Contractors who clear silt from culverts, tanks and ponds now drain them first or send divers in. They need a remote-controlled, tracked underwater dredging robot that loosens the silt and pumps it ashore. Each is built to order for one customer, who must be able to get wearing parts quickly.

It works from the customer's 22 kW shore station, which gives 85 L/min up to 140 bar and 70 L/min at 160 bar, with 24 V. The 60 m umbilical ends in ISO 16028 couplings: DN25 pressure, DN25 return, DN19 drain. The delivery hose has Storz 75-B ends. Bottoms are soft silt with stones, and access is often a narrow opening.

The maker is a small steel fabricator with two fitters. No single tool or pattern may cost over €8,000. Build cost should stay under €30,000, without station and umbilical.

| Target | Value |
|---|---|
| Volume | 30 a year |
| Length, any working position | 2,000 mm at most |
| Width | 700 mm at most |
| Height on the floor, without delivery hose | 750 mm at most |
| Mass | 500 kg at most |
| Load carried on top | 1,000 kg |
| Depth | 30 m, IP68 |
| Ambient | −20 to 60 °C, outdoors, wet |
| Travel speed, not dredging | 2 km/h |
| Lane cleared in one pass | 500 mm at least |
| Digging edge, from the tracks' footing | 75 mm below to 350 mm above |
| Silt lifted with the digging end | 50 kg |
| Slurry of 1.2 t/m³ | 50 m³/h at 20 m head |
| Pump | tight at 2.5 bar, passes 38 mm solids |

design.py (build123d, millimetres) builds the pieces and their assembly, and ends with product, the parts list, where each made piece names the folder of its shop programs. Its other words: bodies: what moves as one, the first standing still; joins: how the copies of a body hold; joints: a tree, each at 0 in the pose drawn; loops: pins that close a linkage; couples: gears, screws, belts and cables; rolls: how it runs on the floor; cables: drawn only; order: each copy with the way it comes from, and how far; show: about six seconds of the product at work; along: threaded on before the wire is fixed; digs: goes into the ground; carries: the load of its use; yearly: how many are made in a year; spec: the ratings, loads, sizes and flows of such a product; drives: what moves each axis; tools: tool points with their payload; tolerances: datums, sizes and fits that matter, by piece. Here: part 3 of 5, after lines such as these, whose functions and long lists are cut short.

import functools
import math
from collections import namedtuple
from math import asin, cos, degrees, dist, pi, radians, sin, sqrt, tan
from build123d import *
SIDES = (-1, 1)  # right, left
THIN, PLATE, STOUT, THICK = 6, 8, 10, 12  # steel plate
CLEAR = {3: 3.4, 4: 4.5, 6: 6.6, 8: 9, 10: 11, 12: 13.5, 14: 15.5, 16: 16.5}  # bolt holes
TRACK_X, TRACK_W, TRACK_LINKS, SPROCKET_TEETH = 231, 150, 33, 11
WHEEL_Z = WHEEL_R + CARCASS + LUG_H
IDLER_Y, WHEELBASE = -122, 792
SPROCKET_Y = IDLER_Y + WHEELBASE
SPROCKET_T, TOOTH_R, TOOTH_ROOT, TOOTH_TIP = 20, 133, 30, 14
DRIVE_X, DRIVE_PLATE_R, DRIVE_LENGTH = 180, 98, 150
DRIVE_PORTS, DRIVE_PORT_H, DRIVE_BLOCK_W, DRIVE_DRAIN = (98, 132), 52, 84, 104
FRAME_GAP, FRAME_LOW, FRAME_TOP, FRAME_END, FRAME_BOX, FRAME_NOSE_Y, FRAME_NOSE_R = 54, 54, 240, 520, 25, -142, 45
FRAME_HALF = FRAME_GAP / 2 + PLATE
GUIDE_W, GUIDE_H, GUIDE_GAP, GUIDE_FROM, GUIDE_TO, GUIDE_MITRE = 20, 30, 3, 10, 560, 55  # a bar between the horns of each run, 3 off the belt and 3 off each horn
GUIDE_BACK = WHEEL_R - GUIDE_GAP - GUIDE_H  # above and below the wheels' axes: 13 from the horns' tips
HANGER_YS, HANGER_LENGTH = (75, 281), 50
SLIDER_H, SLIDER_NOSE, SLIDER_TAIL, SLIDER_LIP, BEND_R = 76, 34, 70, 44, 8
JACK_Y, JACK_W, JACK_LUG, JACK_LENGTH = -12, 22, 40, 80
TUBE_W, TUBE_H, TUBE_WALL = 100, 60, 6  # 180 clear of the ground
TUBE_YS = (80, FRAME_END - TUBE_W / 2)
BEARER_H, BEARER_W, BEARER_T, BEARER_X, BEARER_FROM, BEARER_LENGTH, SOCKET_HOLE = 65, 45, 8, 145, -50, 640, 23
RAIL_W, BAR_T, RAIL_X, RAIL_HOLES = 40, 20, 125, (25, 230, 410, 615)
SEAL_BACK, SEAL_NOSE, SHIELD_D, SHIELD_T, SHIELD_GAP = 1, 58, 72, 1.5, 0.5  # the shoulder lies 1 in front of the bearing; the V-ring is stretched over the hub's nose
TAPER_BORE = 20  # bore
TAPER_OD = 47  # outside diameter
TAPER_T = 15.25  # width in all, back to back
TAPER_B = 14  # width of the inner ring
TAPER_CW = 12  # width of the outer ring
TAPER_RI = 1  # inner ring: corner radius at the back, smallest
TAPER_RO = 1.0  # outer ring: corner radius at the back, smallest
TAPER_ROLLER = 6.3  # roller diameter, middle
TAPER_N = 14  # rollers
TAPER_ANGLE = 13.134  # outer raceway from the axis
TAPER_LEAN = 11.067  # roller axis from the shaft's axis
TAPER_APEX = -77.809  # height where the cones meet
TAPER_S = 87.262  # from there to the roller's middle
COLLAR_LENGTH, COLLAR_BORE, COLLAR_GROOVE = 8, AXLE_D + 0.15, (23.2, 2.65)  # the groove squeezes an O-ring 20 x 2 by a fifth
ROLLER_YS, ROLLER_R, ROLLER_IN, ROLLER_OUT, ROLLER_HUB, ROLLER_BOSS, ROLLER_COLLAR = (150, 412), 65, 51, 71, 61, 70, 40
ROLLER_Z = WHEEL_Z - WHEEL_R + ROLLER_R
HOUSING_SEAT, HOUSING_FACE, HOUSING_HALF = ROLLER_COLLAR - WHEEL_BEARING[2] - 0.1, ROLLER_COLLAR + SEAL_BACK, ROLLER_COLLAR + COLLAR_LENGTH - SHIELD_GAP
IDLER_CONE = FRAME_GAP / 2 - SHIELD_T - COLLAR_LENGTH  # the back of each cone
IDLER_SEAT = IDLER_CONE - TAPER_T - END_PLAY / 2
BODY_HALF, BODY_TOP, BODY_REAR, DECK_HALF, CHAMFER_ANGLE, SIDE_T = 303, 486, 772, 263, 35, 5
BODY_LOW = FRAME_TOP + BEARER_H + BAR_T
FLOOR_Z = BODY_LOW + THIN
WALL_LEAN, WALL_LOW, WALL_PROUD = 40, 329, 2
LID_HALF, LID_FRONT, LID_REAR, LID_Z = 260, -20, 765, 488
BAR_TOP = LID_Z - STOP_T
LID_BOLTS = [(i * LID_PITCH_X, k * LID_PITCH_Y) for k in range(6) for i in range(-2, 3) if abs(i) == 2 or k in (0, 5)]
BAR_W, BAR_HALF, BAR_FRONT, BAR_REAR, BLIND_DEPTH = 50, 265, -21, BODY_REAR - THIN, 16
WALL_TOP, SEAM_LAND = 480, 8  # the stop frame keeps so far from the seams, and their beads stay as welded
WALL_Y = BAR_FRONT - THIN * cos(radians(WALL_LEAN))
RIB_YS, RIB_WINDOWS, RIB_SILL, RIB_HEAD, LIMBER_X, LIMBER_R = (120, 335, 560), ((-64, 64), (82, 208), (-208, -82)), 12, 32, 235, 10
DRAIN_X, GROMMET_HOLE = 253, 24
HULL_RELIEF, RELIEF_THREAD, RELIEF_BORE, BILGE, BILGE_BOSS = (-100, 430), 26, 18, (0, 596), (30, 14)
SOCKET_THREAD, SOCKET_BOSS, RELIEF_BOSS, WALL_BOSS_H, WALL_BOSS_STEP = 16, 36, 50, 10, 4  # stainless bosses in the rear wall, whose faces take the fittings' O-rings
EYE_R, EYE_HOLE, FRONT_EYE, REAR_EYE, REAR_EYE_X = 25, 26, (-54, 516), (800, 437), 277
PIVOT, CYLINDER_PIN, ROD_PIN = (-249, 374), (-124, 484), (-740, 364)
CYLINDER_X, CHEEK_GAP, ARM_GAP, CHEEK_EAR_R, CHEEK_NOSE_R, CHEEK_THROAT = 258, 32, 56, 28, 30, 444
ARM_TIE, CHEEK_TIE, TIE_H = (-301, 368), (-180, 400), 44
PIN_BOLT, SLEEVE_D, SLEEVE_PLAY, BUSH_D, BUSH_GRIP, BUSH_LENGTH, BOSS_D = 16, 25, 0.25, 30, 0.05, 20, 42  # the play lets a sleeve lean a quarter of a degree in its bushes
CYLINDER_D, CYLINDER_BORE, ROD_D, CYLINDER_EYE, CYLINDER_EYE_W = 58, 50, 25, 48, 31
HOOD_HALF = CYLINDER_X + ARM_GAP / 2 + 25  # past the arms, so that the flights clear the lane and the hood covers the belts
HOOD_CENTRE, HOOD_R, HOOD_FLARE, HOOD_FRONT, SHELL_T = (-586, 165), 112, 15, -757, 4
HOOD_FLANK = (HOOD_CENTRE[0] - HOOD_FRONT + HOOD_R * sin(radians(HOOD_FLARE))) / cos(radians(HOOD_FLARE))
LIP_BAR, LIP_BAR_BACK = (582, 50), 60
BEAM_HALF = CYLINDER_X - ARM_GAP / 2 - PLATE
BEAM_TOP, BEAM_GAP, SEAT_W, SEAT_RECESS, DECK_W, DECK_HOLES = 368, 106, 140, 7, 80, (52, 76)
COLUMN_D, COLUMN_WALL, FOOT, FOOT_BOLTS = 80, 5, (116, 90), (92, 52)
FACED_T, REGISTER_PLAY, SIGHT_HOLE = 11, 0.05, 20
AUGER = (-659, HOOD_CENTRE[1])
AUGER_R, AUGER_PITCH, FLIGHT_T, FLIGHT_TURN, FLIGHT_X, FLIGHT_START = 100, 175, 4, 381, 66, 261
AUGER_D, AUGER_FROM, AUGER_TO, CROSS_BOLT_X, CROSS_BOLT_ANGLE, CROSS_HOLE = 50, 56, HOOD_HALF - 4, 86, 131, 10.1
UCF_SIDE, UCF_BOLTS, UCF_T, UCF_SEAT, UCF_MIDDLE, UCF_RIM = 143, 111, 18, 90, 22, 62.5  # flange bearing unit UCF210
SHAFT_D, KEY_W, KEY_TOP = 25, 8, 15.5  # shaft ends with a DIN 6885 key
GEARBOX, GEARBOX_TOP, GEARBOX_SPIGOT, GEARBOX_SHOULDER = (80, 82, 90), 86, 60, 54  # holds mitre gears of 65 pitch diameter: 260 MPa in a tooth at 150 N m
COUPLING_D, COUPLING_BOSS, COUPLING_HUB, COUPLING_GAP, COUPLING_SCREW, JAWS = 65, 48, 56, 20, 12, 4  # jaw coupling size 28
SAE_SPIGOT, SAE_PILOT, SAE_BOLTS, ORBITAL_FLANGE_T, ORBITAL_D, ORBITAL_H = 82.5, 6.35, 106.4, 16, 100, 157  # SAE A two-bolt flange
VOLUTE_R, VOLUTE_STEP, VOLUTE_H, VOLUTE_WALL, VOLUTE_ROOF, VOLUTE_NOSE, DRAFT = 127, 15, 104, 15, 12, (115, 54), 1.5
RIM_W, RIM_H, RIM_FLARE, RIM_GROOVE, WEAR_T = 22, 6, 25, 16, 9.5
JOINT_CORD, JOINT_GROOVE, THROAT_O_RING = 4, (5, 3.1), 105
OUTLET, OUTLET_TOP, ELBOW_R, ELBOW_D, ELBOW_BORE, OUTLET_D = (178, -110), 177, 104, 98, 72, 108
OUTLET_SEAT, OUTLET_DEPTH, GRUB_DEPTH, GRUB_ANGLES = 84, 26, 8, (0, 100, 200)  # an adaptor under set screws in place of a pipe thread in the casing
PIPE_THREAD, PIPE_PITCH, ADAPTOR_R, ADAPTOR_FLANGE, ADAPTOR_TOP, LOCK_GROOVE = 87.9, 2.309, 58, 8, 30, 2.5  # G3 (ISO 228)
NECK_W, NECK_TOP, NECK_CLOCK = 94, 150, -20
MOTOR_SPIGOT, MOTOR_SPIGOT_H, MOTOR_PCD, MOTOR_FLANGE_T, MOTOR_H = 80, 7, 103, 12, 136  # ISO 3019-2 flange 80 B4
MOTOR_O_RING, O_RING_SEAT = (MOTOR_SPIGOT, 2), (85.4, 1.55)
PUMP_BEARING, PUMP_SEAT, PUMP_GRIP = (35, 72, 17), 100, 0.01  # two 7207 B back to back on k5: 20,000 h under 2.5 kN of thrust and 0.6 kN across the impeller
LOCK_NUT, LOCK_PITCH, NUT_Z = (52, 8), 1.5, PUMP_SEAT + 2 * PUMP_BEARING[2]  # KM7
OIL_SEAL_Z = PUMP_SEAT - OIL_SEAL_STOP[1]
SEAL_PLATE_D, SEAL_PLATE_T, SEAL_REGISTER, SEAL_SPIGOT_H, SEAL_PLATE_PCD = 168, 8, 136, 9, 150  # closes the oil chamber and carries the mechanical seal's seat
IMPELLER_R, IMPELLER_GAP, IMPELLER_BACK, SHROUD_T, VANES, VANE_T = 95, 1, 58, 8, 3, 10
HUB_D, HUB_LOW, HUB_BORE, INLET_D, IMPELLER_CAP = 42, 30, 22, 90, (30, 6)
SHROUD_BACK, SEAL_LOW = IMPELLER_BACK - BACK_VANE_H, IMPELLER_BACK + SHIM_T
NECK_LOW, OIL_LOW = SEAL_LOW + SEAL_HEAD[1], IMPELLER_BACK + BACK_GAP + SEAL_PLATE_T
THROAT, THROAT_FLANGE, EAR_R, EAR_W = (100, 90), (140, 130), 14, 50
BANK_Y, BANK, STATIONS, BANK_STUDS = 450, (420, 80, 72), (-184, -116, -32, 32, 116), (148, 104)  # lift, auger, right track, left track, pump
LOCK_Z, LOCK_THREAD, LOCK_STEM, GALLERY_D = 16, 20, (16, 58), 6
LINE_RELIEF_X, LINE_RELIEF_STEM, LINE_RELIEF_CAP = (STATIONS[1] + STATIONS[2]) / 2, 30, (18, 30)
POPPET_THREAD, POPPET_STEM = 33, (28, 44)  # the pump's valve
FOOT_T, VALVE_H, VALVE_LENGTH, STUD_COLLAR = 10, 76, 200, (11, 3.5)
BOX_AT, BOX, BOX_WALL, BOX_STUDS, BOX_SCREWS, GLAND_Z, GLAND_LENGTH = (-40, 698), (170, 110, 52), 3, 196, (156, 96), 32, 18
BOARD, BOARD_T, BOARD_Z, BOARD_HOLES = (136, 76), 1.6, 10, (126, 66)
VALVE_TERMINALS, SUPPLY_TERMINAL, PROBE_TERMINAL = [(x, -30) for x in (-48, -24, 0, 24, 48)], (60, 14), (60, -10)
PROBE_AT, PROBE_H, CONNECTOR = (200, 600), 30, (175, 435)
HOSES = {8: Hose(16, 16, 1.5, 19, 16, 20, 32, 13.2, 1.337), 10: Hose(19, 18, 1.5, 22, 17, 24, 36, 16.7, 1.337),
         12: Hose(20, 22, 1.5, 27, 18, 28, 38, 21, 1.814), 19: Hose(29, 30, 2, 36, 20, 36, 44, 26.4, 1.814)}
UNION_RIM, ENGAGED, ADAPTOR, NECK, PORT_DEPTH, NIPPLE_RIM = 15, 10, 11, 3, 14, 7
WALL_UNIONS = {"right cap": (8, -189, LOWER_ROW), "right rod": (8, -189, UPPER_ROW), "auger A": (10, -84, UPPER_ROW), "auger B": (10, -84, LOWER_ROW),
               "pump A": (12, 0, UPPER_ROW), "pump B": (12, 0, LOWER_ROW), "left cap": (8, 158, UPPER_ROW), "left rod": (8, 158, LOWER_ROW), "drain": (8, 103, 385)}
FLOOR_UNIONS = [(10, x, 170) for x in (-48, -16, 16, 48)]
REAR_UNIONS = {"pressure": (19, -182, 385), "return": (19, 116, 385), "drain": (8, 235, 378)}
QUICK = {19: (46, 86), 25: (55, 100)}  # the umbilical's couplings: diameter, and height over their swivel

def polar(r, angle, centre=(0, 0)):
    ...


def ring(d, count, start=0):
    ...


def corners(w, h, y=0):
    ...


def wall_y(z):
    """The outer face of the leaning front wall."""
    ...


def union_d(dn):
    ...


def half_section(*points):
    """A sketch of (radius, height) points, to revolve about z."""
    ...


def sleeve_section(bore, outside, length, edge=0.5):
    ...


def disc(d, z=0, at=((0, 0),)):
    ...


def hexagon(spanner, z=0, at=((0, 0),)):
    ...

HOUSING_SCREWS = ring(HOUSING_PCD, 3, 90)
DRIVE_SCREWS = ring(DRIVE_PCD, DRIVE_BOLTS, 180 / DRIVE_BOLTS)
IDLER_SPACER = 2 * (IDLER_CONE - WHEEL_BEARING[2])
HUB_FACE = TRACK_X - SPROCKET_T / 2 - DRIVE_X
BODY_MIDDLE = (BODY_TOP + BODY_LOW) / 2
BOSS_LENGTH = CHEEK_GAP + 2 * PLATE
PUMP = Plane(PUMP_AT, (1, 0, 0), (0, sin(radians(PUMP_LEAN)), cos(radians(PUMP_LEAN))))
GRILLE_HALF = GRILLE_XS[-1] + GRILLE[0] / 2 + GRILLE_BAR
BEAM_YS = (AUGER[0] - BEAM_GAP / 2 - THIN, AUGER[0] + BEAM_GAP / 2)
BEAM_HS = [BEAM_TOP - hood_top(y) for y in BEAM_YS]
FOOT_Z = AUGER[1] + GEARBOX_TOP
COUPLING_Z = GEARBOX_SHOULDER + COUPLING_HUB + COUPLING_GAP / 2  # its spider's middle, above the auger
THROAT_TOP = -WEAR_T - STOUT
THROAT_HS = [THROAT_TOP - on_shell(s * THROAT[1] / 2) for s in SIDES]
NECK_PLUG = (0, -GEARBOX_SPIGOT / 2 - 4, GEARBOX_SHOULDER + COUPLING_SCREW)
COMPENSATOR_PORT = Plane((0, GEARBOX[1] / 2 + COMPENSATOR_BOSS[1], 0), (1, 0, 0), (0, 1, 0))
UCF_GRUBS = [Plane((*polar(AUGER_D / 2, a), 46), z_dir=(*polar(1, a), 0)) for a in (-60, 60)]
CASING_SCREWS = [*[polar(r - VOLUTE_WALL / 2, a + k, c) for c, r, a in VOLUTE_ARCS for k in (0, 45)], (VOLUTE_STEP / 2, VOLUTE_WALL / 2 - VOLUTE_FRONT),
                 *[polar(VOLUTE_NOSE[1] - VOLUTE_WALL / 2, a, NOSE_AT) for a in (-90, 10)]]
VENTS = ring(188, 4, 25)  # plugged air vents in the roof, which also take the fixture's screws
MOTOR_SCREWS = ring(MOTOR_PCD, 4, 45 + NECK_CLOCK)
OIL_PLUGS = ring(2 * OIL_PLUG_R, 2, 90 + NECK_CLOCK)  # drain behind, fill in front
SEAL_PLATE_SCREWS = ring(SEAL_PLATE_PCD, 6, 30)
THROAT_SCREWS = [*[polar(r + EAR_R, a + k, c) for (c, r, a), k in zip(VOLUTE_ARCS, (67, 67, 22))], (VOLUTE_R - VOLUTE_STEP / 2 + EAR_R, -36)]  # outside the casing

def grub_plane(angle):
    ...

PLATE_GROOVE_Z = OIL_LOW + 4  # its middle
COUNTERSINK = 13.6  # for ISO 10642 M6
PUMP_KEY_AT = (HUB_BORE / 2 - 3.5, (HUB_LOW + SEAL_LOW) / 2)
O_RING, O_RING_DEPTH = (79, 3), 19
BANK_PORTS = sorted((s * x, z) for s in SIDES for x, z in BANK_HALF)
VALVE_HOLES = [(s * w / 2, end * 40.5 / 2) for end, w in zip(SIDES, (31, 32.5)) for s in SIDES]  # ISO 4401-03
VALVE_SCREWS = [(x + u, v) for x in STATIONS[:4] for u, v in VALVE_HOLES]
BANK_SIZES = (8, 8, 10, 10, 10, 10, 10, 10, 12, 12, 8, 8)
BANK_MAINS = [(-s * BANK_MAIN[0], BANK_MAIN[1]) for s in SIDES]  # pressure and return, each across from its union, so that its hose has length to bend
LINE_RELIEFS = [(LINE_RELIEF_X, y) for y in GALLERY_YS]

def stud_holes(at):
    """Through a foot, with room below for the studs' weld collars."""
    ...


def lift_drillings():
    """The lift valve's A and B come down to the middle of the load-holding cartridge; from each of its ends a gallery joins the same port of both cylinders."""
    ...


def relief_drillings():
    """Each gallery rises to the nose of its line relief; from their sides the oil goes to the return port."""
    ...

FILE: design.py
def make_manifold():
    """Work ports in front, pressure, return and the load-holding cartridge behind, four ISO 4401-03 faces and the cavities of the pump valve and the line reliefs on top."""
    with BuildPart() as manifold:
        Box(*BANK, align=(Align.CENTER, Align.CENTER, Align.MIN))
        with BuildSketch():
            with Locations(*[(s * BANK_STUDS[0] / 2, 0) for s in SIDES]):
                SlotCenterToCenter(BANK_STUDS[1], 22, rotation=90)
        extrude(amount=FOOT_T)
        add(stud_holes(corners(*BANK_STUDS)), mode=Mode.SUBTRACT)
        extrude(hexagon(24, BANK[2], [(-STATIONS[0], 0)]), amount=30)  # main relief
        for d, depth in ((LOCK_THREAD, PORT_DEPTH), (LOCK_STEM[0] + 0.1, LOCK_STEM[1] + 2)):
            with BuildSketch(Plane.XZ.offset(-BANK[1] / 2)):
                with Locations((STATIONS[0], LOCK_Z)):
                    Circle(d / 2)
            extrude(amount=depth, mode=Mode.SUBTRACT)
        for d, depth in ((POPPET_THREAD, PORT_DEPTH + 2), (POPPET_STEM[0] + 0.1, POPPET_STEM[1] + 2)):
            extrude(disc(d, BANK[2], [(STATIONS[4], 0)]), amount=-depth, mode=Mode.SUBTRACT)
        for d, depth in ((LOCK_THREAD, PORT_DEPTH), (LOCK_STEM[0] + 0.1, LINE_RELIEF_STEM + 2)):
            extrude(disc(d, BANK[2], LINE_RELIEFS), amount=-depth, mode=Mode.SUBTRACT)
        for hole in lift_drillings() + relief_drillings():
            add(hole, mode=Mode.SUBTRACT)
        with BuildSketch(Plane.XZ.offset(BANK[1] / 2)):
            for (x, z), dn in zip(BANK_PORTS, BANK_SIZES):
                with Locations((x, z)):
                    Circle(HOSES[dn].port / 2)
        extrude(amount=-PORT_DEPTH, mode=Mode.SUBTRACT)
        with BuildSketch(Plane.XZ.offset(-BANK[1] / 2)):
            with Locations(*BANK_MAINS):
                Circle(HOSES[19].port / 2)
        extrude(amount=PORT_DEPTH, mode=Mode.SUBTRACT)
        extrude(disc(5, BANK[2], VALVE_SCREWS), amount=-12, mode=Mode.SUBTRACT)
    return manifold.part


VALVE_BODY, VALVE_GLAND = 42, (52, 62)


def make_directional_valve():
    with BuildPart() as valve:
        Box(46, 72, VALVE_BODY, align=(Align.CENTER, Align.CENTER, Align.MIN))
        for s in SIDES:
            for d, reach in ((40, VALVE_LENGTH / 2 - 12), (26, VALVE_LENGTH / 2)):
                with BuildSketch(Plane.XZ):
                    with Locations((0, VALVE_BODY / 2)):
                        Circle(d / 2)
                extrude(amount=s * reach)
        with BuildSketch(Plane.XY.offset(VALVE_BODY)):  # terminal box
            RectangleRounded(22, 72, 4)
        extrude(amount=VALVE_H - VALVE_BODY)
        with BuildSketch(Plane.XZ):
            with Locations((0, VALVE_GLAND[1])):
                RegularPolygon(8, 6, major_radius=False)
        extrude(amount=-VALVE_GLAND[0])
        extrude(disc(5.5, at=VALVE_HOLES), amount=VALVE_BODY, mode=Mode.SUBTRACT)
    return valve.part


def make_pump_valve():
    """A screw-in cartridge under its coil; z = 0 lies on the manifold."""
    with BuildPart() as valve:
        extrude(hexagon(38), amount=12)
        extrude(disc(POPPET_THREAD), amount=-PORT_DEPTH)
        extrude(disc(POPPET_STEM[0]), amount=-POPPET_STEM[1])
        extrude(disc(37, 12), amount=VALVE_H - 18)
        extrude(hexagon(19), amount=VALVE_H)
        with BuildSketch(Plane.XZ):  # plug
            with Locations((0, VALVE_GLAND[1] - 2)):
                RectangleRounded(22, 18, 3)
        extrude(amount=-VALVE_GLAND[0])
    return valve.part


def make_lock_valve():
    """A screw-in cartridge; z = 0 lies on the manifold."""
    with BuildPart() as valve:
        extrude(hexagon(22), amount=10)
        extrude(disc(LOCK_THREAD), amount=-ENGAGED)
        extrude(disc(LOCK_STEM[0]), amount=-LOCK_STEM[1])
    return valve.part


def make_line_relief():
    """Behind the load-holding valve, it lets off oil that the sun warms or a blow on the hood squeezes; z = 0 lies on the manifold."""
    with BuildPart() as valve:
        extrude(hexagon(22), amount=10)
        extrude(disc(LINE_RELIEF_CAP[0]), amount=LINE_RELIEF_CAP[1])
        extrude(disc(LOCK_THREAD), amount=-ENGAGED)
        extrude(disc(LOCK_STEM[0]), amount=-LINE_RELIEF_STEM)
    return valve.part


def make_board():
    with BuildPart() as board:
        with BuildSketch():
            RectangleRounded(*BOARD, 2)
            with Locations(*corners(*BOARD_HOLES)):
                Circle(1.6, mode=Mode.SUBTRACT)
        extrude(amount=BOARD_T)
    return board.part


GLANDS = [*[((x, -BOX[1] / 2, GLAND_Z), (0, -1, 0), 6) for x, _ in VALVE_TERMINALS], ((BOX[0] / 2, 22, GLAND_Z), (1, 0, 0), 8), ((BOX[0] / 2, -22, GLAND_Z), (1, 0, 0), 5)]


def make_junction_box():
    with BuildPart() as box:
        with BuildSketch():
            RectangleRounded(BOX[0], BOX[1], 7)
        extrude(amount=BOX[2])
        with BuildSketch():
            SlotCenterToCenter(BOX_STUDS, 22)
        extrude(amount=FOOT_T)
        add(stud_holes(ring(BOX_STUDS, 2)), mode=Mode.SUBTRACT)
        with BuildSketch(Plane.XY.offset(BOX_WALL)):
            RectangleRounded(BOX[0] - 2 * BOX_WALL, BOX[1] - 2 * BOX_WALL, 4)
            with Locations(*corners(*BOX_SCREWS)):
                Rectangle(11, 11, mode=Mode.SUBTRACT)
        extrude(amount=BOX[2], mode=Mode.SUBTRACT)
        extrude(disc(7, BOX_WALL, corners(*BOARD_HOLES)), amount=BOARD_Z - BOX_WALL)
        extrude(disc(3, BOARD_Z, corners(*BOARD_HOLES)), amount=-8, mode=Mode.SUBTRACT)
        extrude(disc(4, BOX[2], corners(*BOX_SCREWS)), amount=-12, mode=Mode.SUBTRACT)
        for at, way, d in GLANDS:
            with BuildSketch(Plane(at, z_dir=way)):
                RegularPolygon(8.5, 6, major_radius=False)
            extrude(amount=GLAND_LENGTH)
            with BuildSketch(Plane(at, z_dir=way).offset(-BOX_WALL)):
                Circle(d / 2 + 0.1)
            extrude(amount=GLAND_LENGTH + BOX_WALL, mode=Mode.SUBTRACT)
    return box.part


def make_box_lid():
    with BuildPart() as lid:
        with BuildSketch():
            RectangleRounded(BOX[0], BOX[1], 7)
            with Locations(*corners(*BOX_SCREWS)):
                Circle(CLEAR[4] / 2, mode=Mode.SUBTRACT)
        extrude(amount=BOX_WALL + 1)
    return lid.part


def make_leak_probe():
    with BuildPart() as probe:
        with BuildSketch():
            with Locations((12, 0)):
                RectangleRounded(48, 22, 4)
        extrude(amount=FOOT_T)
        add(stud_holes([(0, 0)]), mode=Mode.SUBTRACT)
        extrude(disc(24, at=[(26, 0)]), amount=PROBE_H)  # the float's cage
    return probe.part


def make_connector():
    """Wet-mate bulkhead socket; z = 0 lies on its boss."""
    with BuildPart() as connector:
        extrude(hexagon(24), amount=10)
        extrude(disc(22), amount=38)
        extrude(disc(SOCKET_THREAD), amount=-20)
        extrude(disc(3, 38, ring(10, 4)), amount=-10, mode=Mode.SUBTRACT)
    return connector.part


def make_hull_relief():
    """A sprung poppet under a cap, which the water holds shut: a burst hose raises the body to 0.6 bar, half of what bends the lid. z = 0 lies on its boss."""
    with BuildPart() as valve:
        extrude(hexagon(36), amount=10)
        extrude(disc(34), amount=26)
        extrude(disc(RELIEF_THREAD), amount=-18)
        extrude(disc(RELIEF_BORE, 8), amount=-26, mode=Mode.SUBTRACT)
        with BuildSketch(*[Plane((*polar(17, a), 18), z_dir=(*polar(1, a), 0)) for a in range(0, 360, 60)]):  # outlets
            Circle(4.5)
        extrude(amount=-4, mode=Mode.SUBTRACT)
    return valve.part


# ---------------------------------------------------------------- Hose fittings

def hose_end_way(dn, angle, stud):
    """Where the nut starts, where the bend starts, and the ferrule's foot and direction in the fitting's xz plane."""
    h = HOSES[dn]
    nut = ADAPTOR * bool(stud)
    start, r = nut + h.nut + NECK, 0.9 * h.d
    way = Vector(sin(radians(angle)), 0, cos(radians(angle)))
    return nut, start, Vector(r * (1 - cos(radians(angle))), 0, start + r * sin(radians(angle))) + way * (NECK if angle else 0), way


def hose_end(dn, angle, stud):
    """A crimped end with a swivel nut, straight or bent toward +x; on an adaptor if stud names the hose size whose G port it goes into."""
    h = HOSES[dn]
    nut, start, foot, way = hose_end_way(dn, angle, stud)
    with BuildPart() as end:
        extrude(hexagon(h.spanner, nut), amount=h.nut)
        extrude(disc(0.7 * h.d, nut + h.nut), amount=NECK)
        if stud:
            extrude(disc(HOSES[stud].port), amount=-ENGAGED)
            extrude(hexagon(HOSES[stud].spanner), amount=ADAPTOR - 3)
            extrude(disc(h.thread), amount=ADAPTOR)
        else:
            extrude(disc(h.thread), amount=ENGAGED, mode=Mode.SUBTRACT)
        if angle:
            revolve(disc(0.7 * h.d, start), Axis((0.9 * h.d, 0, start), (0, 1, 0)), angle)
            with BuildSketch(Plane(foot, z_dir=way)):
                Circle(0.35 * h.d)
            extrude(amount=-NECK)
        r = h.ferrule / 2
        with Locations(Plane(foot, z_dir=way).location):
            add(revolve(half_section((0, 0), (r - 2, 0), (r, 2), (r, h.grip - 1), (r - 1, h.grip), (h.d / 2 + 0.1, h.grip), (h.d / 2 + 0.1, h.grip - 6), (0, h.grip - 6)), Axis.Z, mode=Mode.PRIVATE))
    return end.part


def make_union(dn):
    """Weld-in bulkhead union; z = 0 is the middle of the wall."""
    r, body, end = HOSES[dn].thread / 2, UNION_RIM - 4, UNION_RIM + ENGAGED
    half = [(union_d(dn) / 2, body), (r, body), (r, end), (dn / 2, end)]
    with BuildPart() as union:
        revolve(half_section(*half, *[(a, -z) for a, z in reversed(half)]), Axis.Z)
    return union.part


def coupling_axis(dn):
    return HOSES[dn].nut + 0.75 * HOSES[dn].d


TEE_LEG = 14


def make_quick_coupling(dn, size, tee=False, socket=False):
    """ISO 16028 flat-face plug, or socket with its locking sleeve, under a dust cap; on a reducing swivel elbow that turns toward +x, or on a tee whose other leg takes a hose."""
    h, (d, top) = HOSES[dn], QUICK[size]
    r, neck, foot, cap = d / 2, 0.5 * h.d, 0.9 * h.d, 0.6 * top
    with BuildPart() as coupling:
        extrude(hexagon(h.spanner), amount=h.nut)
        extrude(disc(h.thread), amount=ENGAGED, mode=Mode.SUBTRACT)
        extrude(disc(0.9 * h.d, h.nut), amount=0.9 * h.d)
        if tee:
            with BuildSketch(Plane.YZ):
                with Locations((0, coupling_axis(dn))):
                    Circle(h.thread / 2)
            extrude(amount=-TEE_LEG - ENGAGED)
        with Locations(Plane((0, 0, coupling_axis(dn)), z_dir=(1, 0, 0)).location):
            add(revolve(half_section((0, -0.45 * h.d), (neck, -0.45 * h.d), (neck, foot), (r - 2, foot + 6), (r - 2, cap), (r, cap), (r, top - 5), (r - 5, top), (0, top)), Axis.Z, mode=Mode.PRIVATE))
            if socket:
                with Locations((0, 0, cap - 26)):
                    add(revolve(sleeve_section(h.d, d + 4, 26, 1), Axis.Z, mode=Mode.PRIVATE))
    return coupling.part


DRAIN_TEE = 36  # from its nut to the next


def make_drain_relief():
    """On a swivel run tee inside the rear wall. If the drain is pinched or left uncoupled, it spills into the body, where the float switch stops the station."""
    h = HOSES[8]
    with BuildPart() as valve:
        extrude(hexagon(h.spanner), amount=h.nut)
        extrude(disc(h.thread, h.nut), amount=DRAIN_TEE + ENGAGED - h.nut)
        extrude(disc(h.thread), amount=ENGAGED, mode=Mode.SUBTRACT)
        branch = Plane((0, 0, (h.nut + DRAIN_TEE) / 2), (0, 0, 1), (1, 0, 0))
        with BuildSketch(branch):
            Circle(7)
        extrude(amount=16)
        with BuildSketch(branch.offset(16)):
            RegularPolygon(h.spanner / 2, 6, major_radius=False)
        extrude(amount=32)
        with BuildSketch(branch.offset(48)):  # outlet
            Circle(4)
        extrude(amount=-10, mode=Mode.SUBTRACT)
    return valve.part


# ---------------------------------------------------------------- Standard parts

SPANNER = {8: 13, 10: 16, 12: 18, 14: 21, 16: 24}
HEAD_H = {8: 5.3, 10: 6.4, 12: 7.5, 14: 8.8, 16: 10}
NUT_H = {8: 6.8, 10: 8.4, 12: 10.8, 14: 12.8, 16: 14.8}
COLLAR_H = {8: 2.4, 10: 3, 16: 4.8}
WASHERS = {8: (8.4, 16, 1.6), 10: (10.5, 20, 2), 14: (15, 28, 2.5), 16: (17, 30, 3)}


def shank(d, length):
    return half_section((0, 0), (d / 2, 0), (d / 2, 0.6 - length), (d / 2 - 0.6, -length), (0, -length))


def chamfered_hexagon(spanner, h):
    r, edge = spanner / 2, 0.062 * spanner
    with BuildPart() as head:
        extrude(hexagon(spanner), amount=h)
        revolve(half_section((0, 0), (r, 0), (1.16 * r, edge), (1.16 * r, h - edge), (r, h), (0, h)), Axis.Z, mode=Mode.INTERSECT)
    return head.part


@functools.cache
def make_hex_bolt(d, length):
    with BuildPart() as bolt:
        add(chamfered_hexagon(SPANNER[d], HEAD_H[d]))
        revolve(shank(d, length), Axis.Z)
    return bolt.part


@functools.cache
def make_cap_screw(d, length):
    r, key = {3: (2.75, 2.5), 4: (3.5, 3), 5: (4.25, 4), 8: (6.5, 6), 10: (8, 8), 12: (9, 10)}[d]
    with BuildPart() as screw:
        revolve(half_section((0, 0), (r, 0), (r, 0.9 * d), (r - 0.09 * d, d), (0, d)), Axis.Z)
        extrude(hexagon(key, d), amount=-0.55 * d, mode=Mode.SUBTRACT)
        revolve(shank(d, length), Axis.Z)
    return screw.part


def make_countersunk_screw(d, length):
    r = 1.12 * d
    with BuildPart() as screw:
        revolve(half_section((0, 0), (r, 0), (d / 2, d / 2 - r), (0, d / 2 - r)), Axis.Z)
        revolve(shank(d, length), Axis.Z)
        extrude(hexagon(2 * d / 3), amount=-0.4 * d, mode=Mode.SUBTRACT)
    return screw.part


def make_set_screw(d, length):
    with BuildPart() as screw:
        revolve(shank(d, length), Axis.Z)
        extrude(hexagon(d / 2), amount=-0.39 * length, mode=Mode.SUBTRACT)
    return screw.part


@functools.cache
def make_nut(d, locking=False):
    with BuildPart() as nut:
        add(chamfered_hexagon(SPANNER[d], NUT_H[d]))
        if locking:
            revolve(half_section((0, NUT_H[d]), (0.47 * SPANNER[d], NUT_H[d]), (0.4 * SPANNER[d], NUT_H[d] + COLLAR_H[d]), (0, NUT_H[d] + COLLAR_H[d])), Axis.Z)
        extrude(disc(d), amount=2 * d, mode=Mode.SUBTRACT)
    return nut.part


def make_ring(bore, outside, width):
    """A washer, or one ring of a ball bearing."""
    with BuildPart() as washer:
        extrude(disc(outside), amount=width)
        extrude(disc(bore), amount=width, mode=Mode.SUBTRACT)
    return washer.part


def bearing_rings(bore, outside, width):
    split = round(bore + 0.32 * (outside - bore), 1)
    return make_ring(bore, split, width), make_ring(split + 0.1, outside, width)


def make_taper_outer_ring():
    slope = math.tan(math.radians(TAPER_ANGLE))
    with BuildPart() as ring:
        Cylinder(TAPER_OD / 2, TAPER_CW, align=(Align.CENTER, Align.CENTER, Align.MIN))
        fillet(ring.edges().filter_by(GeomType.CIRCLE).sort_by(Axis.Z)[0], TAPER_RO)
        Cone(0.04 - TAPER_APEX * slope, 0.04 + (TAPER_CW - TAPER_APEX) * slope, TAPER_CW, align=(Align.CENTER, Align.CENTER, Align.MIN), mode=Mode.SUBTRACT)
    return ring.part

def make_taper_inner_ring():
    half = math.radians(TAPER_ANGLE - TAPER_LEAN)  # the roller's own taper
    slope = math.tan(math.radians(TAPER_LEAN) - half)
    long = 0.68 * TAPER_B
    low, high = TAPER_T - 0.87 * TAPER_B, TAPER_T - 0.19 * TAPER_B  # the raceway lies between two ribs
    r_low, r_high = (low - TAPER_APEX) * slope + 0.05, (high - TAPER_APEX) * slope + 0.05
    cage = (TAPER_BORE + TAPER_OD) / 4 + 0.2 * TAPER_ROLLER
    flare = 0.41 * TAPER_B * math.tan(math.radians(TAPER_LEAN))
    with BuildPart() as ring:
        with Locations((0, 0, (low + high) / 2)):
            Cone(cage - flare, cage + flare, 0.82 * TAPER_B)
            Cone(cage - flare - 0.12 * TAPER_ROLLER, cage + flare - 0.12 * TAPER_ROLLER, 0.82 * TAPER_B, mode=Mode.SUBTRACT)
        with Locations(*[Rot(0, 0, 360 * k / TAPER_N) * Pos(0, 0, TAPER_APEX) * Rot(0, TAPER_LEAN, 0) * Pos(0, 0, TAPER_S) for k in range(TAPER_N)]):
            Cone((TAPER_S - long / 2) * math.tan(half), (TAPER_S + long / 2) * math.tan(half), long)
        with BuildSketch(Plane.XZ):
            Polygon((TAPER_BORE / 2, TAPER_T - TAPER_B), (r_low + 0.12 * TAPER_ROLLER, TAPER_T - TAPER_B), (r_low + 0.12 * TAPER_ROLLER, low), (r_low, low), (r_high, high),
                    (r_high + 0.35 * TAPER_ROLLER, high), (r_high + 0.35 * TAPER_ROLLER, TAPER_T), (TAPER_BORE / 2, TAPER_T), align=None)
        revolve(axis=Axis.Z)
        fillet(ring.edges().filter_by(GeomType.CIRCLE).group_by(Axis.Z)[-1].sort_by(SortBy.RADIUS)[0], TAPER_RI)
    return ring.part


def make_lip_seal(d, outside, w):
    r, h = d / 2, (outside - d) / 2
    case = [(0.93, 0), (1, 0.1), (1, 0.9), (0.93, 1), (0.76, 1), (0.72, 0.95), (0.72, 0.28)]
    lips = [(0.3, 0.28), (0.25, 0.42), (0.3, 0.56), (0.41, 0.66), (0.36, 0.88), (0.3, 0.95), (0.23, 0.95), (0, 0.72), (0.205, 0.28), (0, 0.1), (0, 0.04), (0.22, 0)]
    with BuildPart() as seal:
        revolve(half_section(*[(r + a * h, b * w) for a, b in case], *[(r + a * w, b * w) for a, b in lips]), Axis.Z)
    return seal.part


def make_o_ring(bore, cord):
    with BuildPart() as o_ring:
        Torus((bore + cord) / 2, cord / 2)
    return o_ring.part


def make_key(w, length):
    with BuildPart() as key:
        with BuildSketch():
            SlotOverall(length, w)
        extrude(amount=w)
    return key.part


def make_grommet():
    bore, r, rim, half = HOSES[8].d / 2 + 0.5, GROMMET_HOLE / 2, GROMMET_HOLE / 2 + 1.5, THIN / 2
    with BuildPart() as grommet:
        revolve(half_section(*[(a, s * z) for s in SIDES for a, z in [(bore, half + 4), (r, half + 4), (rim, half + 2), (rim, half), (r, half)][::-s]]), Axis.Z)
    return grommet.part


def make_grease_nipple():
    with BuildPart() as nipple:
        revolve(shank(6, 5.5), Axis.Z)
        with BuildSketch():
            RegularPolygon(3.5, 6, major_radius=False, rotation=30)
        extrude(amount=3)
        revolve(half_section((0, 3), (3, 3), (2.45, 4.4), (2.45, 5.8), (3.25, 6.8), (3.25, 7.9), (1.6, 10.5), (0, 10.5)), Axis.Z)
        with Locations((0, 0, 10.5)):
            Cylinder(1, 1, mode=Mode.SUBTRACT)
            with Locations((0, 0, -0.9)):
                Sphere(0.9)  # the ball that closes it
        extrude(disc(2.5, 3), amount=-8.5, mode=Mode.SUBTRACT)
    return nipple.part


def make_port_plug():
    with BuildPart() as plug:
        extrude(disc(HOSES[8].port), amount=-12)
        extrude(disc(18), amount=3)
        extrude(hexagon(6, 3), amount=-7, mode=Mode.SUBTRACT)
    return plug.part


def make_stud():
    with BuildPart() as stud:
        extrude(disc(STUD_COLLAR[0]), amount=STUD_COLLAR[1])
        extrude(disc(8), amount=25)
    return stud.part


# ---------------------------------------------------------------- Where each piece sits

X, Y, Z = Vector(1, 0, 0), Vector(0, 1, 0), Vector(0, 0, 1)
WALL_OUT = Vector(0, -cos(radians(WALL_LEAN)), sin(radians(WALL_LEAN)))
WALL_DOWN = X.cross(WALL_OUT)
FLIP = Rot(180, 0, 0)


def facing(at, way, x=None):
    return Plane(origin=at, x_dir=x, z_dir=way).location


def side_view(x, origin):
    return facing((x, *origin), X, Y)


def on_both_sides(x, t, origin):
    """For a plate t thick whose inner face is x from the middle."""
    return [side_view(-x - t, origin), side_view(x, origin)]


def across(x, y, z):
    """For an upright plate whose rear face is at y."""
    return facing((x, y, z), -Y, X)


def outward(x, origin):
    return [facing((s * x, *origin), s * X, s * Y) for s in SIDES]


def stacked(places, *offsets):
    return [at * offset for at in places for offset in offsets]


def pattern(points, z=0, turn=Location()):
    return [Pos(x, y, z) * turn for x, y in points]


def both_ends(z):
    return Pos(0, 0, z), FLIP * Pos(0, 0, z)


def on_auger(x, angle):
    """On the auger's axis, z outward; the angle runs from the front over the top."""
    return [facing((s * x, *AUGER), s * X, (0, -cos(radians(angle)), sin(radians(angle)))) for s in SIDES]


def on_wall(x, z):
    return Vector(x, wall_y(z), z) - WALL_OUT * (THIN / 2)


def drive_drain(side, way, aim):
    """The case drain in front of a travel drive (way -1), or behind it."""
    return facing((SIDES[side] * (DRIVE_X - DRIVE_DRAIN), SPROCKET_Y + way * DRIVE_BLOCK_W / 2, WHEEL_Z), way * Y, aim)


DRIVES, IDLERS = outward(DRIVE_X, (SPROCKET_Y, WHEEL_Z)), outward(TRACK_X, (IDLER_Y, WHEEL_Z))
ROLLERS = [outward(TRACK_X, (y, ROLLER_Z))[k] for k in (0, 1) for y in ROLLER_YS]
WHEEL_COLLARS = stacked(ROLLERS, *both_ends(ROLLER_COLLAR)) + stacked(IDLERS, *both_ends(IDLER_CONE))
FRAME_FACES = [(s * TRACK_X + d * FRAME_HALF, d) for s in SIDES for d in SIDES]
JACKS = [facing((x + d * JACK_W, JACK_Y, WHEEL_Z), Y, d * X) for x, d in FRAME_FACES]
PIVOTS, CYLINDER_PINS, ROD_PINS = (outward(CYLINDER_X, at) for at in (PIVOT, CYLINDER_PIN, ROD_PIN))
CYLINDER_WAY = (Vector(0, *ROD_PIN) - Vector(0, *CYLINDER_PIN)).normalized()
CYLINDERS = [facing((s * CYLINDER_X, *CYLINDER_PIN), CYLINDER_WAY.cross(X), CYLINDER_WAY) for s in SIDES]
END_BEARINGS = stacked(outward(HOOD_HALF, AUGER), FLIP)
GEARBOX_AT, ORBITAL_AT, PUMP_BASE = Pos(0, *AUGER), Pos(0, AUGER[0], BEAM_TOP), PUMP.location
KEYS_BACK = Rot(0, 0, 90)  # the coupling's set screws face the front
COUPLING_AT = GEARBOX_AT * Pos(0, 0, COUPLING_Z) * KEYS_BACK
COUPLING_HUBS = stacked([COUPLING_AT], *both_ends(-COUPLING_HUB - COUPLING_GAP / 2))
MOTOR_AT, OUTLET_AT = PUMP_BASE * Pos(0, 0, NECK_TOP) * Rot(0, 0, NECK_CLOCK), PUMP_BASE * Pos(*OUTLET, OUTLET_TOP)
BANK_AT, BOX_BASE, PROBE_BASE = Pos(0, BANK_Y, FLOOR_Z), Pos(*BOX_AT, FLOOR_Z), Pos(*PROBE_AT, FLOOR_Z) * Rot(0, 0, 90)
STUDS = [*stacked([BANK_AT], *pattern(corners(*BANK_STUDS))), *stacked([BOX_BASE], *pattern(ring(BOX_STUDS, 2))), PROBE_BASE]
ARM_OUT = ARM_GAP / 2 + PLATE
BODY_BOLTS = [Pos(s * RAIL_X, BEARER_FROM + y, BODY_LOW - BAR_T - BEARER_T) * FLIP for s in SIDES for y in RAIL_HOLES]
UCF_HOLES = corners(UCF_BOLTS, UCF_BOLTS)
REAR_PORTS = {name: facing((x, BODY_REAR - THIN / 2, z), Y, Z) for name, (dn, x, z) in REAR_UNIONS.items()}
UNIONS = [*[(dn, facing(on_wall(x, z), WALL_OUT), "Front wall-1") for dn, x, z in WALL_UNIONS.values()], *[(dn, Pos(x, y, BODY_LOW + THIN / 2) * FLIP, "Floor-1") for dn, x, y in FLOOR_UNIONS],
          *[(REAR_UNIONS[name][0], at, "Rear wall-1") for name, at in REAR_PORTS.items()]]
HOSE_JOINTS = [facing((-176, -432, 404), (-0.1, -0.7, -0.7)), facing((66, -478, 546), (-1, 0, -0.3))]  # couple the cylinders' short hoses to the long ones
JOINT_HALF = NIPPLE_RIM + HOSES[8].nut + NECK + HOSES[8].grip

PLACES = {
    "Cross tube": [side_view(0, (y, FRAME_TOP - TUBE_H / 2)) for y in TUBE_YS],
    "Inner frame plate": on_both_sides(TRACK_X - FRAME_HALF, PLATE, (IDLER_Y, WHEEL_Z)),
    "Outer frame plate": on_both_sides(TRACK_X + FRAME_GAP / 2, PLATE, (IDLER_Y, WHEEL_Z)),
    "Frame top": [Pos(s * TRACK_X, (FRAME_END + FRAME_BOX) / 2, WHEEL_Z + GUIDE_BACK - PLATE) for s in SIDES],
    "Guide hanger": [Pos(s * TRACK_X, y, WHEEL_Z - GUIDE_BACK) for s in SIDES for y in HANGER_YS],
    "Track guide": [facing((s * TRACK_X, (GUIDE_FROM + GUIDE_TO) / 2, WHEEL_Z + way * GUIDE_BACK), way * Z, X) for s in SIDES for way in SIDES],
    "Frame end": [facing((s * TRACK_X, FRAME_END + (s > 0) * THICK, WHEEL_Z), -s * Y, s * X) for s in SIDES],
    "Drive plate": on_both_sides(DRIVE_X - THICK, THICK, (SPROCKET_Y, WHEEL_Z)),
    "Gusset": [Pos(s * (DRIVE_X - THICK), FRAME_END + THICK, FRAME_TOP - 2 * PLATE) * Rot(0, 0, 45 + 45 * s) for s in SIDES],
    "Jack lug": JACKS,
    "Bearer": [facing((s * BEARER_X, BEARER_FROM + (s > 0) * BEARER_LENGTH, FRAME_TOP + BEARER_H / 2), -s * Y, Z) for s in SIDES],
    "Travel drive case": DRIVES,
    "Travel drive hub": DRIVES,
    "Drive screw, thread lock": stacked(DRIVES, *pattern(DRIVE_SCREWS, -THICK, FLIP)),
    "Port plug": [drive_drain(0, 1, X), Pos(*BILGE, FLOOR_Z - BILGE_BOSS[1]) * FLIP],
    "Sprocket": stacked(DRIVES, Pos(0, 0, HUB_FACE)),
    "Sprocket screw, thread lock": stacked(DRIVES, *pattern(DRIVE_SCREWS, HUB_FACE + SPROCKET_T)),
    "Roller housing": ROLLERS,
    "Housing screw, thread lock": stacked(ROLLERS, *pattern(HOUSING_SCREWS, -HOUSING_FACE, FLIP)),
    "Roller axle": ROLLERS,
    "Roller": stacked(ROLLERS, *both_ends(0)),
    "Idler": IDLERS,
    "Idler axle": IDLERS,
    "Idler spacer": stacked(IDLERS, Pos(0, 0, -IDLER_SPACER / 2)),
    "Idler bearing outer ring": stacked(IDLERS, *both_ends(IDLER_SEAT)),
    "Idler bearing inner ring": stacked(IDLERS, *both_ends(IDLER_CONE - TAPER_T)),
    "Wheel collar": WHEEL_COLLARS,
    "Collar O-ring": stacked(WHEEL_COLLARS, Pos(0, 0, COLLAR_LENGTH / 2)),
    "Slider": [facing((x, IDLER_Y, WHEEL_Z), d * X, Y) for x, d in FRAME_FACES],
    "Jack screw": stacked(JACKS, Pos(0, 0, IDLER_Y + SLIDER_TAIL + JACK_LENGTH - JACK_Y)),
    "Jack nut": stacked(JACKS, Pos(0, 0, THICK)),
    "Wheel bearing inner ring": stacked(ROLLERS, *both_ends(HOUSING_SEAT + 0.1)),
    "Wheel seal": stacked(WHEEL_COLLARS, Pos(0, 0, SEAL_BACK)),
    "V-ring": stacked(WHEEL_COLLARS, Pos(0, 0, SEAL_BACK)),
    "Seal shield": stacked(WHEEL_COLLARS, Pos(0, 0, COLLAR_LENGTH)),
    "Axle washer": stacked(ROLLERS, *both_ends(ROLLER_HUB)) + stacked(IDLERS, *both_ends(FRAME_HALF + PLATE)),
    "Axle nut": stacked(ROLLERS, *both_ends(ROLLER_HUB + WASHERS[16][2])) + stacked(IDLERS, *both_ends(FRAME_HALF + PLATE + WASHERS[16][2])),
    "Track": [side_view(s * TRACK_X, (SPROCKET_Y, WHEEL_Z)) for s in SIDES],

    "Floor": [Pos(0, 0, BODY_LOW)],
    "Body rail": [facing((s * RAIL_X, BEARER_FROM, BODY_LOW - BAR_T), -Z, -X) for s in SIDES],
    "Body washer": BODY_BOLTS,
    "Body bolt, thread lock": stacked(BODY_BOLTS, Pos(0, 0, WASHERS[10][2])),
    "Right side": [facing((-BODY_HALF, 0, BODY_MIDDLE), X, Y)],
    "Left side": [facing((BODY_HALF, 0, BODY_MIDDLE), -X, Y)],
    "Front wall": [facing(Vector(0, WALL_Y, WALL_TOP) - WALL_OUT * THIN, WALL_OUT, X)],
    "Rear wall": [across(0, BODY_REAR, BODY_MIDDLE)],
    "Rib": [across(0, y + THIN / 2, BODY_MIDDLE) for y in RIB_YS],
    "Long lid bar": [Pos(s * (BAR_HALF - BAR_W / 2), y, BAR_TOP) * Rot(0, 0, 90 - 90 * s) for s, y in zip(SIDES, (BAR_REAR, BAR_FRONT))],
    "Cross lid bar": [Pos(s * (BAR_HALF - BAR_W), y - s * BAR_W / 2, BAR_TOP) * Rot(0, 0, 90 * s) for s, y in zip(SIDES, (BAR_FRONT, BAR_REAR))],
    "Outer cheek": on_both_sides(CYLINDER_X + CHEEK_GAP / 2, PLATE, PIVOT),
    "Inner cheek": on_both_sides(CYLINDER_X - CHEEK_GAP / 2 - PLATE, PLATE, PIVOT),
    "Cheek tie": [across(s * CYLINDER_X, CHEEK_TIE[0], CHEEK_TIE[1] - TIE_H / 2) for s in SIDES],
    "Pivot boss": stacked(PIVOTS, Pos(0, 0, -BOSS_LENGTH / 2)),
    "Rear eye": on_both_sides(REAR_EYE_X, PLATE, REAR_EYE),
    "Weld stud": STUDS,
    "Bilge boss": [Pos(*BILGE, FLOOR_Z - BILGE_BOSS[1])],
    **{f"Union DN{dn}": [at for size, at, _ in UNIONS if size == dn] for dn in HOSES},
    "Stop frame": [Pos(0, 0, BAR_TOP)],
    "Gasket keeper": [Pos(0, 0, BAR_TOP)],
    "Lid gasket": [Pos(0, 0, BAR_TOP)],
    "Lid": [Pos(0, 0, LID_Z)],
    "Lid washer": pattern(LID_BOLTS, LID_Z + THIN),
    "Lid bolt, thread lock": pattern(LID_BOLTS, LID_Z + THIN + WASHERS[8][2]),

    "Grommet": [across(DRAIN_X, y, BODY_MIDDLE) for y in RIB_YS[1:]],
    "Manifold": [BANK_AT],
    "Directional valve": [BANK_AT * Pos(x, 0, BANK[2]) for x in STATIONS[:4]],
    "Pump valve": [BANK_AT * Pos(STATIONS[4], 0, BANK[2])],
    "Load-holding valve": [BANK_AT * facing((STATIONS[0], BANK[1] / 2, LOCK_Z), Y, X)],
    "Line relief valve": stacked([BANK_AT], *pattern(LINE_RELIEFS, BANK[2])),
    "Valve screw": stacked([BANK_AT], *pattern(VALVE_SCREWS, BANK[2] + VALVE_BODY)),
    "Junction box": [BOX_BASE],
    "Driver board": [BOX_BASE * Pos(0, 0, BOARD_Z)],
    "Board screw": stacked([BOX_BASE], *pattern(corners(*BOARD_HOLES), BOARD_Z + BOARD_T)),
    "Box lid": [BOX_BASE * Pos(0, 0, BOX[2])],
    "Box screw": stacked([BOX_BASE], *pattern(corners(*BOX_SCREWS), BOX[2] + BOX_WALL + 1)),
    "Leak probe": [PROBE_BASE],
    "Stud nut": stacked(STUDS, Pos(0, 0, FOOT_T)),
    "Socket boss": [facing((CONNECTOR[0], BODY_REAR, CONNECTOR[1]), Y)],
    "Umbilical socket": [facing((CONNECTOR[0], BODY_REAR + WALL_BOSS_H, CONNECTOR[1]), Y)],
    "Relief boss": [facing((HULL_RELIEF[0], BODY_REAR, HULL_RELIEF[1]), Y)],
    "Hull relief valve": [facing((HULL_RELIEF[0], BODY_REAR + WALL_BOSS_H, HULL_RELIEF[1]), Y)],
    "Main coupling": [REAR_PORTS["pressure"] * Pos(0, 0, UNION_RIM)],
    "Return coupling": [REAR_PORTS["return"] * Pos(0, 0, UNION_RIM)],
    "Drain coupling": [REAR_PORTS["drain"] * Pos(0, 0, UNION_RIM)],
    "Drain relief valve": [REAR_PORTS["drain"] * FLIP * Pos(0, 0, UNION_RIM) * Rot(0, 0, 90)],

    "Pivot bush": stacked(PIVOTS, *both_ends(BOSS_LENGTH / 2)),
    "Grease nipple": [facing((s * CYLINDER_X, PIVOT[0], PIVOT[1] - BOSS_D / 2), -Z) for s in SIDES],
    "Long sleeve": stacked(PIVOTS + ROD_PINS, Pos(0, 0, -ARM_GAP / 2)),
    "Arm washer": stacked(PIVOTS + ROD_PINS, Pos(0, 0, ARM_OUT)),
    "Arm bolt": stacked(PIVOTS + ROD_PINS, Pos(0, 0, ARM_OUT + WASHERS[16][2])),
    "Pin nut": stacked(PIVOTS + ROD_PINS, FLIP * Pos(0, 0, ARM_OUT)) + stacked(CYLINDER_PINS, FLIP * Pos(0, 0, BOSS_LENGTH / 2)),
    "Short sleeve": stacked(CYLINDER_PINS, Pos(0, 0, -CHEEK_GAP / 2)),
    "Cheek bolt": stacked(CYLINDER_PINS, Pos(0, 0, BOSS_LENGTH / 2)),
    "Eye spacer": stacked(ROD_PINS, *both_ends(CYLINDER_EYE_W / 2 + 0.25)),
    "Cylinder barrel": CYLINDERS,
    "Cylinder rod": CYLINDERS,

    "Hood shell": [side_view(0, HOOD_CENTRE)],
    "Hood liner": [side_view(0, AUGER)],
    "Liner rib": on_both_sides(GRILLE_HALF, SHELL_T, AUGER),
    "Lip bar": [facing((0, *polar(HOOD_FLANK - LIP_BAR_BACK, 180 + HOOD_FLARE, polar(HOOD_R, HOOD_FLARE - 90, HOOD_CENTRE))), (0, *polar(1, HOOD_FLARE - 90)), X)],
    "End plate": on_both_sides(HOOD_HALF, PLATE, HOOD_CENTRE),
    "Arm plate": on_both_sides(BEAM_HALF, PLATE, PIVOT) + on_both_sides(CYLINDER_X + ARM_GAP / 2, PLATE, PIVOT),
    "Arm tie": [across(s * CYLINDER_X, ARM_TIE[0], ARM_TIE[1] - TIE_H / 2) for s in SIDES],
    "Front beam": [across(0, BEAM_YS[0] + THIN, BEAM_TOP - BEAM_HS[0] / 2)],
    "Rear beam": [across(0, BEAM_YS[1] + THIN, BEAM_TOP - BEAM_HS[1] / 2)],
    "Motor seat": [ORBITAL_AT * Pos(0, 0, -FACED_T)],
    "Lamp deck": [ORBITAL_AT * Pos(BEAM_HALF - DECK_W / 2, 0, -THIN)],
    "Column": [Pos(0, AUGER[0], FOOT_Z + FACED_T)],
    "Sight plug": [GEARBOX_AT * facing((0, COLUMN_WALL - COLUMN_D / 2 - 10, COUPLING_Z), -Y)],
    "Column foot": [Pos(0, AUGER[0], FOOT_Z)],
    "Throat cheek": [PUMP_BASE * at for at in on_both_sides(THROAT[0] / 2, THIN, (0, 0))],
    "Front throat wall": [PUMP_BASE * across(0, -THROAT[1] / 2, THROAT_TOP - THROAT_HS[0] / 2)],
    "Rear throat wall": [PUMP_BASE * across(0, THROAT[1] / 2 + THIN, THROAT_TOP - THROAT_HS[1] / 2)],
    "Throat flange": [PUMP_BASE * Pos(0, 0, THROAT_TOP)],

    "Gearbox case": [GEARBOX_AT],
    "Gearbox cover": [GEARBOX_AT],
    "Oil compensator": [GEARBOX_AT * COMPENSATOR_PORT.location],
    "Gearbox input shaft": [GEARBOX_AT * KEYS_BACK],
    "Neck plug": [GEARBOX_AT * facing(NECK_PLUG, -Y)],
    "Gearbox output shaft": on_auger(0, CROSS_BOLT_ANGLE)[1:],
    "Gearbox bolt, thread lock": stacked([GEARBOX_AT], *pattern(corners(*FOOT_BOLTS), GEARBOX_TOP - STOUT, FLIP)),
    "Auger shaft": on_auger(AUGER_FROM, CROSS_BOLT_ANGLE),
    "Right flight": on_auger(FLIGHT_X, FLIGHT_START)[:1],
    "Left flight": on_auger(FLIGHT_X, FLIGHT_START)[1:],
    "Cross bolt": stacked(on_auger(CROSS_BOLT_X, CROSS_BOLT_ANGLE), Rot(0, 90, 0) * Pos(0, 0, AUGER_D / 2)),
    "Cross bolt nut": stacked(on_auger(CROSS_BOLT_X, CROSS_BOLT_ANGLE), Rot(0, -90, 0) * Pos(0, 0, AUGER_D / 2)),
    "Flange bearing housing": END_BEARINGS,
    "Flange bearing bolt": stacked(END_BEARINGS, *pattern(UCF_HOLES, UCF_T)),
    "Flange bearing washer": stacked(END_BEARINGS, *pattern(UCF_HOLES, -PLATE, FLIP)),
    "Flange bearing nut, thread lock": stacked(END_BEARINGS, *pattern(UCF_HOLES, -PLATE - WASHERS[14][2], FLIP)),
    "Flange bearing set screw, thread lock": stacked(END_BEARINGS, *[at.offset(8).location for at in UCF_GRUBS]),
    "Coupling hub": COUPLING_HUBS,
    "Coupling spider": [COUPLING_AT * Pos(0, 0, -COUPLING_GAP / 2)],
    "Coupling screw, thread lock": stacked(COUPLING_HUBS, facing((-SHAFT_D / 2 - 8, 0, COUPLING_SCREW), -X)),
    "Auger motor case": [ORBITAL_AT],
    "Auger motor shaft": [ORBITAL_AT * KEYS_BACK],
    "Auger motor screw, thread lock": stacked([ORBITAL_AT], *pattern(ring(SAE_BOLTS, 2), ORBITAL_FLANGE_T)),

    "Pump casing": [PUMP_BASE],
    "Pump bearing inner ring": stacked([PUMP_BASE], *[Pos(0, 0, PUMP_SEAT + k * PUMP_BEARING[2]) for k in (0, 1)]),
    "Bearing lock nut, thread lock": [PUMP_BASE * Pos(0, 0, NUT_Z)],
    "Pump lip seal": [PUMP_BASE * Pos(0, 0, OIL_SEAL_Z) * FLIP],
    "Oil plug": stacked([PUMP_BASE], *pattern(OIL_PLUGS, VOLUTE_H)),
    "Bearing spacer": [PUMP_BASE * Pos(0, 0, NUT_Z)],
    "Seal plate": [PUMP_BASE],
    "Seal plate O-ring": [PUMP_BASE * Pos(0, 0, PLATE_GROOVE_Z)],
    "Seal plate screw, thread lock": stacked([PUMP_BASE], *pattern(SEAL_PLATE_SCREWS, OIL_LOW - SEAL_PLATE_T + COUNTERSINK / 2 - 1.12 * 6, FLIP)),
    "Seal seat": [PUMP_BASE * Pos(0, 0, NECK_LOW)],
    "Seal head": [PUMP_BASE * Pos(0, 0, SEAL_LOW)],
    "Impeller shim": [PUMP_BASE * Pos(0, 0, IMPELLER_BACK)],
    "Impeller key": [PUMP_BASE * facing((PUMP_KEY_AT[0], 0, PUMP_KEY_AT[1]), X, Z)],
    "Impeller cap": [PUMP_BASE * Pos(0, 0, HUB_LOW) * FLIP],
    "Impeller bolt, thread lock": [PUMP_BASE * Pos(0, 0, HUB_LOW - IMPELLER_CAP[1]) * FLIP],
    "Casing O-ring": [PUMP_BASE * Pos(0, 0, JOINT_GROOVE[1] / 2)],
    "Throat O-ring": [PUMP_BASE * Pos(0, 0, -WEAR_T - JOINT_GROOVE[1] / 2)],
    "Wear plate": [PUMP_BASE * Pos(0, 0, -WEAR_T)],
    "Wear plate bolt, thread lock": stacked([PUMP_BASE], *pattern(CASING_SCREWS, -WEAR_T, FLIP)),
    "Throat bolt, thread lock": stacked([PUMP_BASE], *pattern(THROAT_SCREWS)),
    "Motor O-ring": [PUMP_BASE * Pos(0, 0, NECK_TOP - O_RING_SEAT[1] / 2)],
    "Pump motor case": [MOTOR_AT],
    "Pump motor shaft": [PUMP_BASE * Pos(0, 0, NECK_TOP)],
    "Pump motor screw, thread lock": stacked([PUMP_BASE], *pattern(MOTOR_SCREWS, NECK_TOP + MOTOR_FLANGE_T)),
    "Vent plug, thread lock": stacked([PUMP_BASE], *pattern(VENTS, VOLUTE_H)),
    "Outlet adaptor": [OUTLET_AT],
    "Outlet coupling": [OUTLET_AT],
    "Outlet O-ring": [OUTLET_AT * Pos(0, 0, -O_RING_DEPTH)],
    "Outlet set screw, thread lock": [PUMP_BASE * grub_plane(a).offset((OUTLET_SEAT - OUTLET_D) / 2 - LOCK_GROOVE - 0.05 + 12).location for a in GRUB_ANGLES],
}
for part, mate in (("Wheel bearing outer ring", "Wheel bearing inner ring"), ("Pump bearing outer ring", "Pump bearing inner ring"), ("Flange bearing outer ring", "Flange bearing housing"),
                   ("Flange bearing inner ring", "Flange bearing housing"), ("Pump shaft", "Pump casing"), ("Impeller", "Pump casing")):
    PLACES[part] = PLACES[mate]


# ---------------------------------------------------------------- Hoses and cables

Fitting = namedtuple("Fitting", "copy body size at")
FITTINGS = []


def screw_on(body, dn, at, angle=0, stud=0):
    """Puts a hose end on a port or union, and gives the point and direction in which its hose leaves."""
    name = {0: "Straight", 45: "Bent", 90: "Elbow"}[angle] + {0: " hose end", dn: " port end"}.get(stud, " motor end") + f" DN{dn}"
    PLACES.setdefault(name, []).append(at)
    FITTINGS.append(Fitting(f"{name}-{len(PLACES[name])}", body, (dn, angle, stud), at))
    *_, foot, way = hose_end_way(dn, angle, stud)
    mouth = at * facing(foot + way * (HOSES[dn].grip - 5), way)
    return body, mouth.position, mouth.z_axis.direction


def lead(d, finish, start, *rest):
    """From one end, through points of (body, x, y, z), to the other end."""
    *via, end = rest
    return {"d": d, "finish": finish, "through": [[start[0], list(start[1]), list(start[2])], *[[body, list(point)] for body, *point in via], [end[0], list(end[1]), list(-end[2])]]}


def hose(dn, *way):
    return lead(HOSES[dn].d, "black rubber", *way)


def wall_end(name, aim):
    """The elbow outside the front wall; aim is its angle from straight down the wall toward +x."""
    dn, x, z = WALL_UNIONS[name]
    return screw_on("frame", dn, facing(on_wall(x, z) + WALL_OUT * UNION_RIM, WALL_OUT, WALL_DOWN * cos(radians(aim)) + X * sin(radians(aim))), 90)


def inner_end(name):
    dn, x, z = WALL_UNIONS[name]
    return screw_on("frame", dn, facing(on_wall(x, z) - WALL_OUT * UNION_RIM, -WALL_OUT, -WALL_DOWN), 45)


def bank_end(k):
    return screw_on("frame", BANK_SIZES[k], BANK_AT * facing((BANK_PORTS[k][0], -BANK[1] / 2, BANK_PORTS[k][1]), -Y, Z), stud=BANK_SIZES[k])
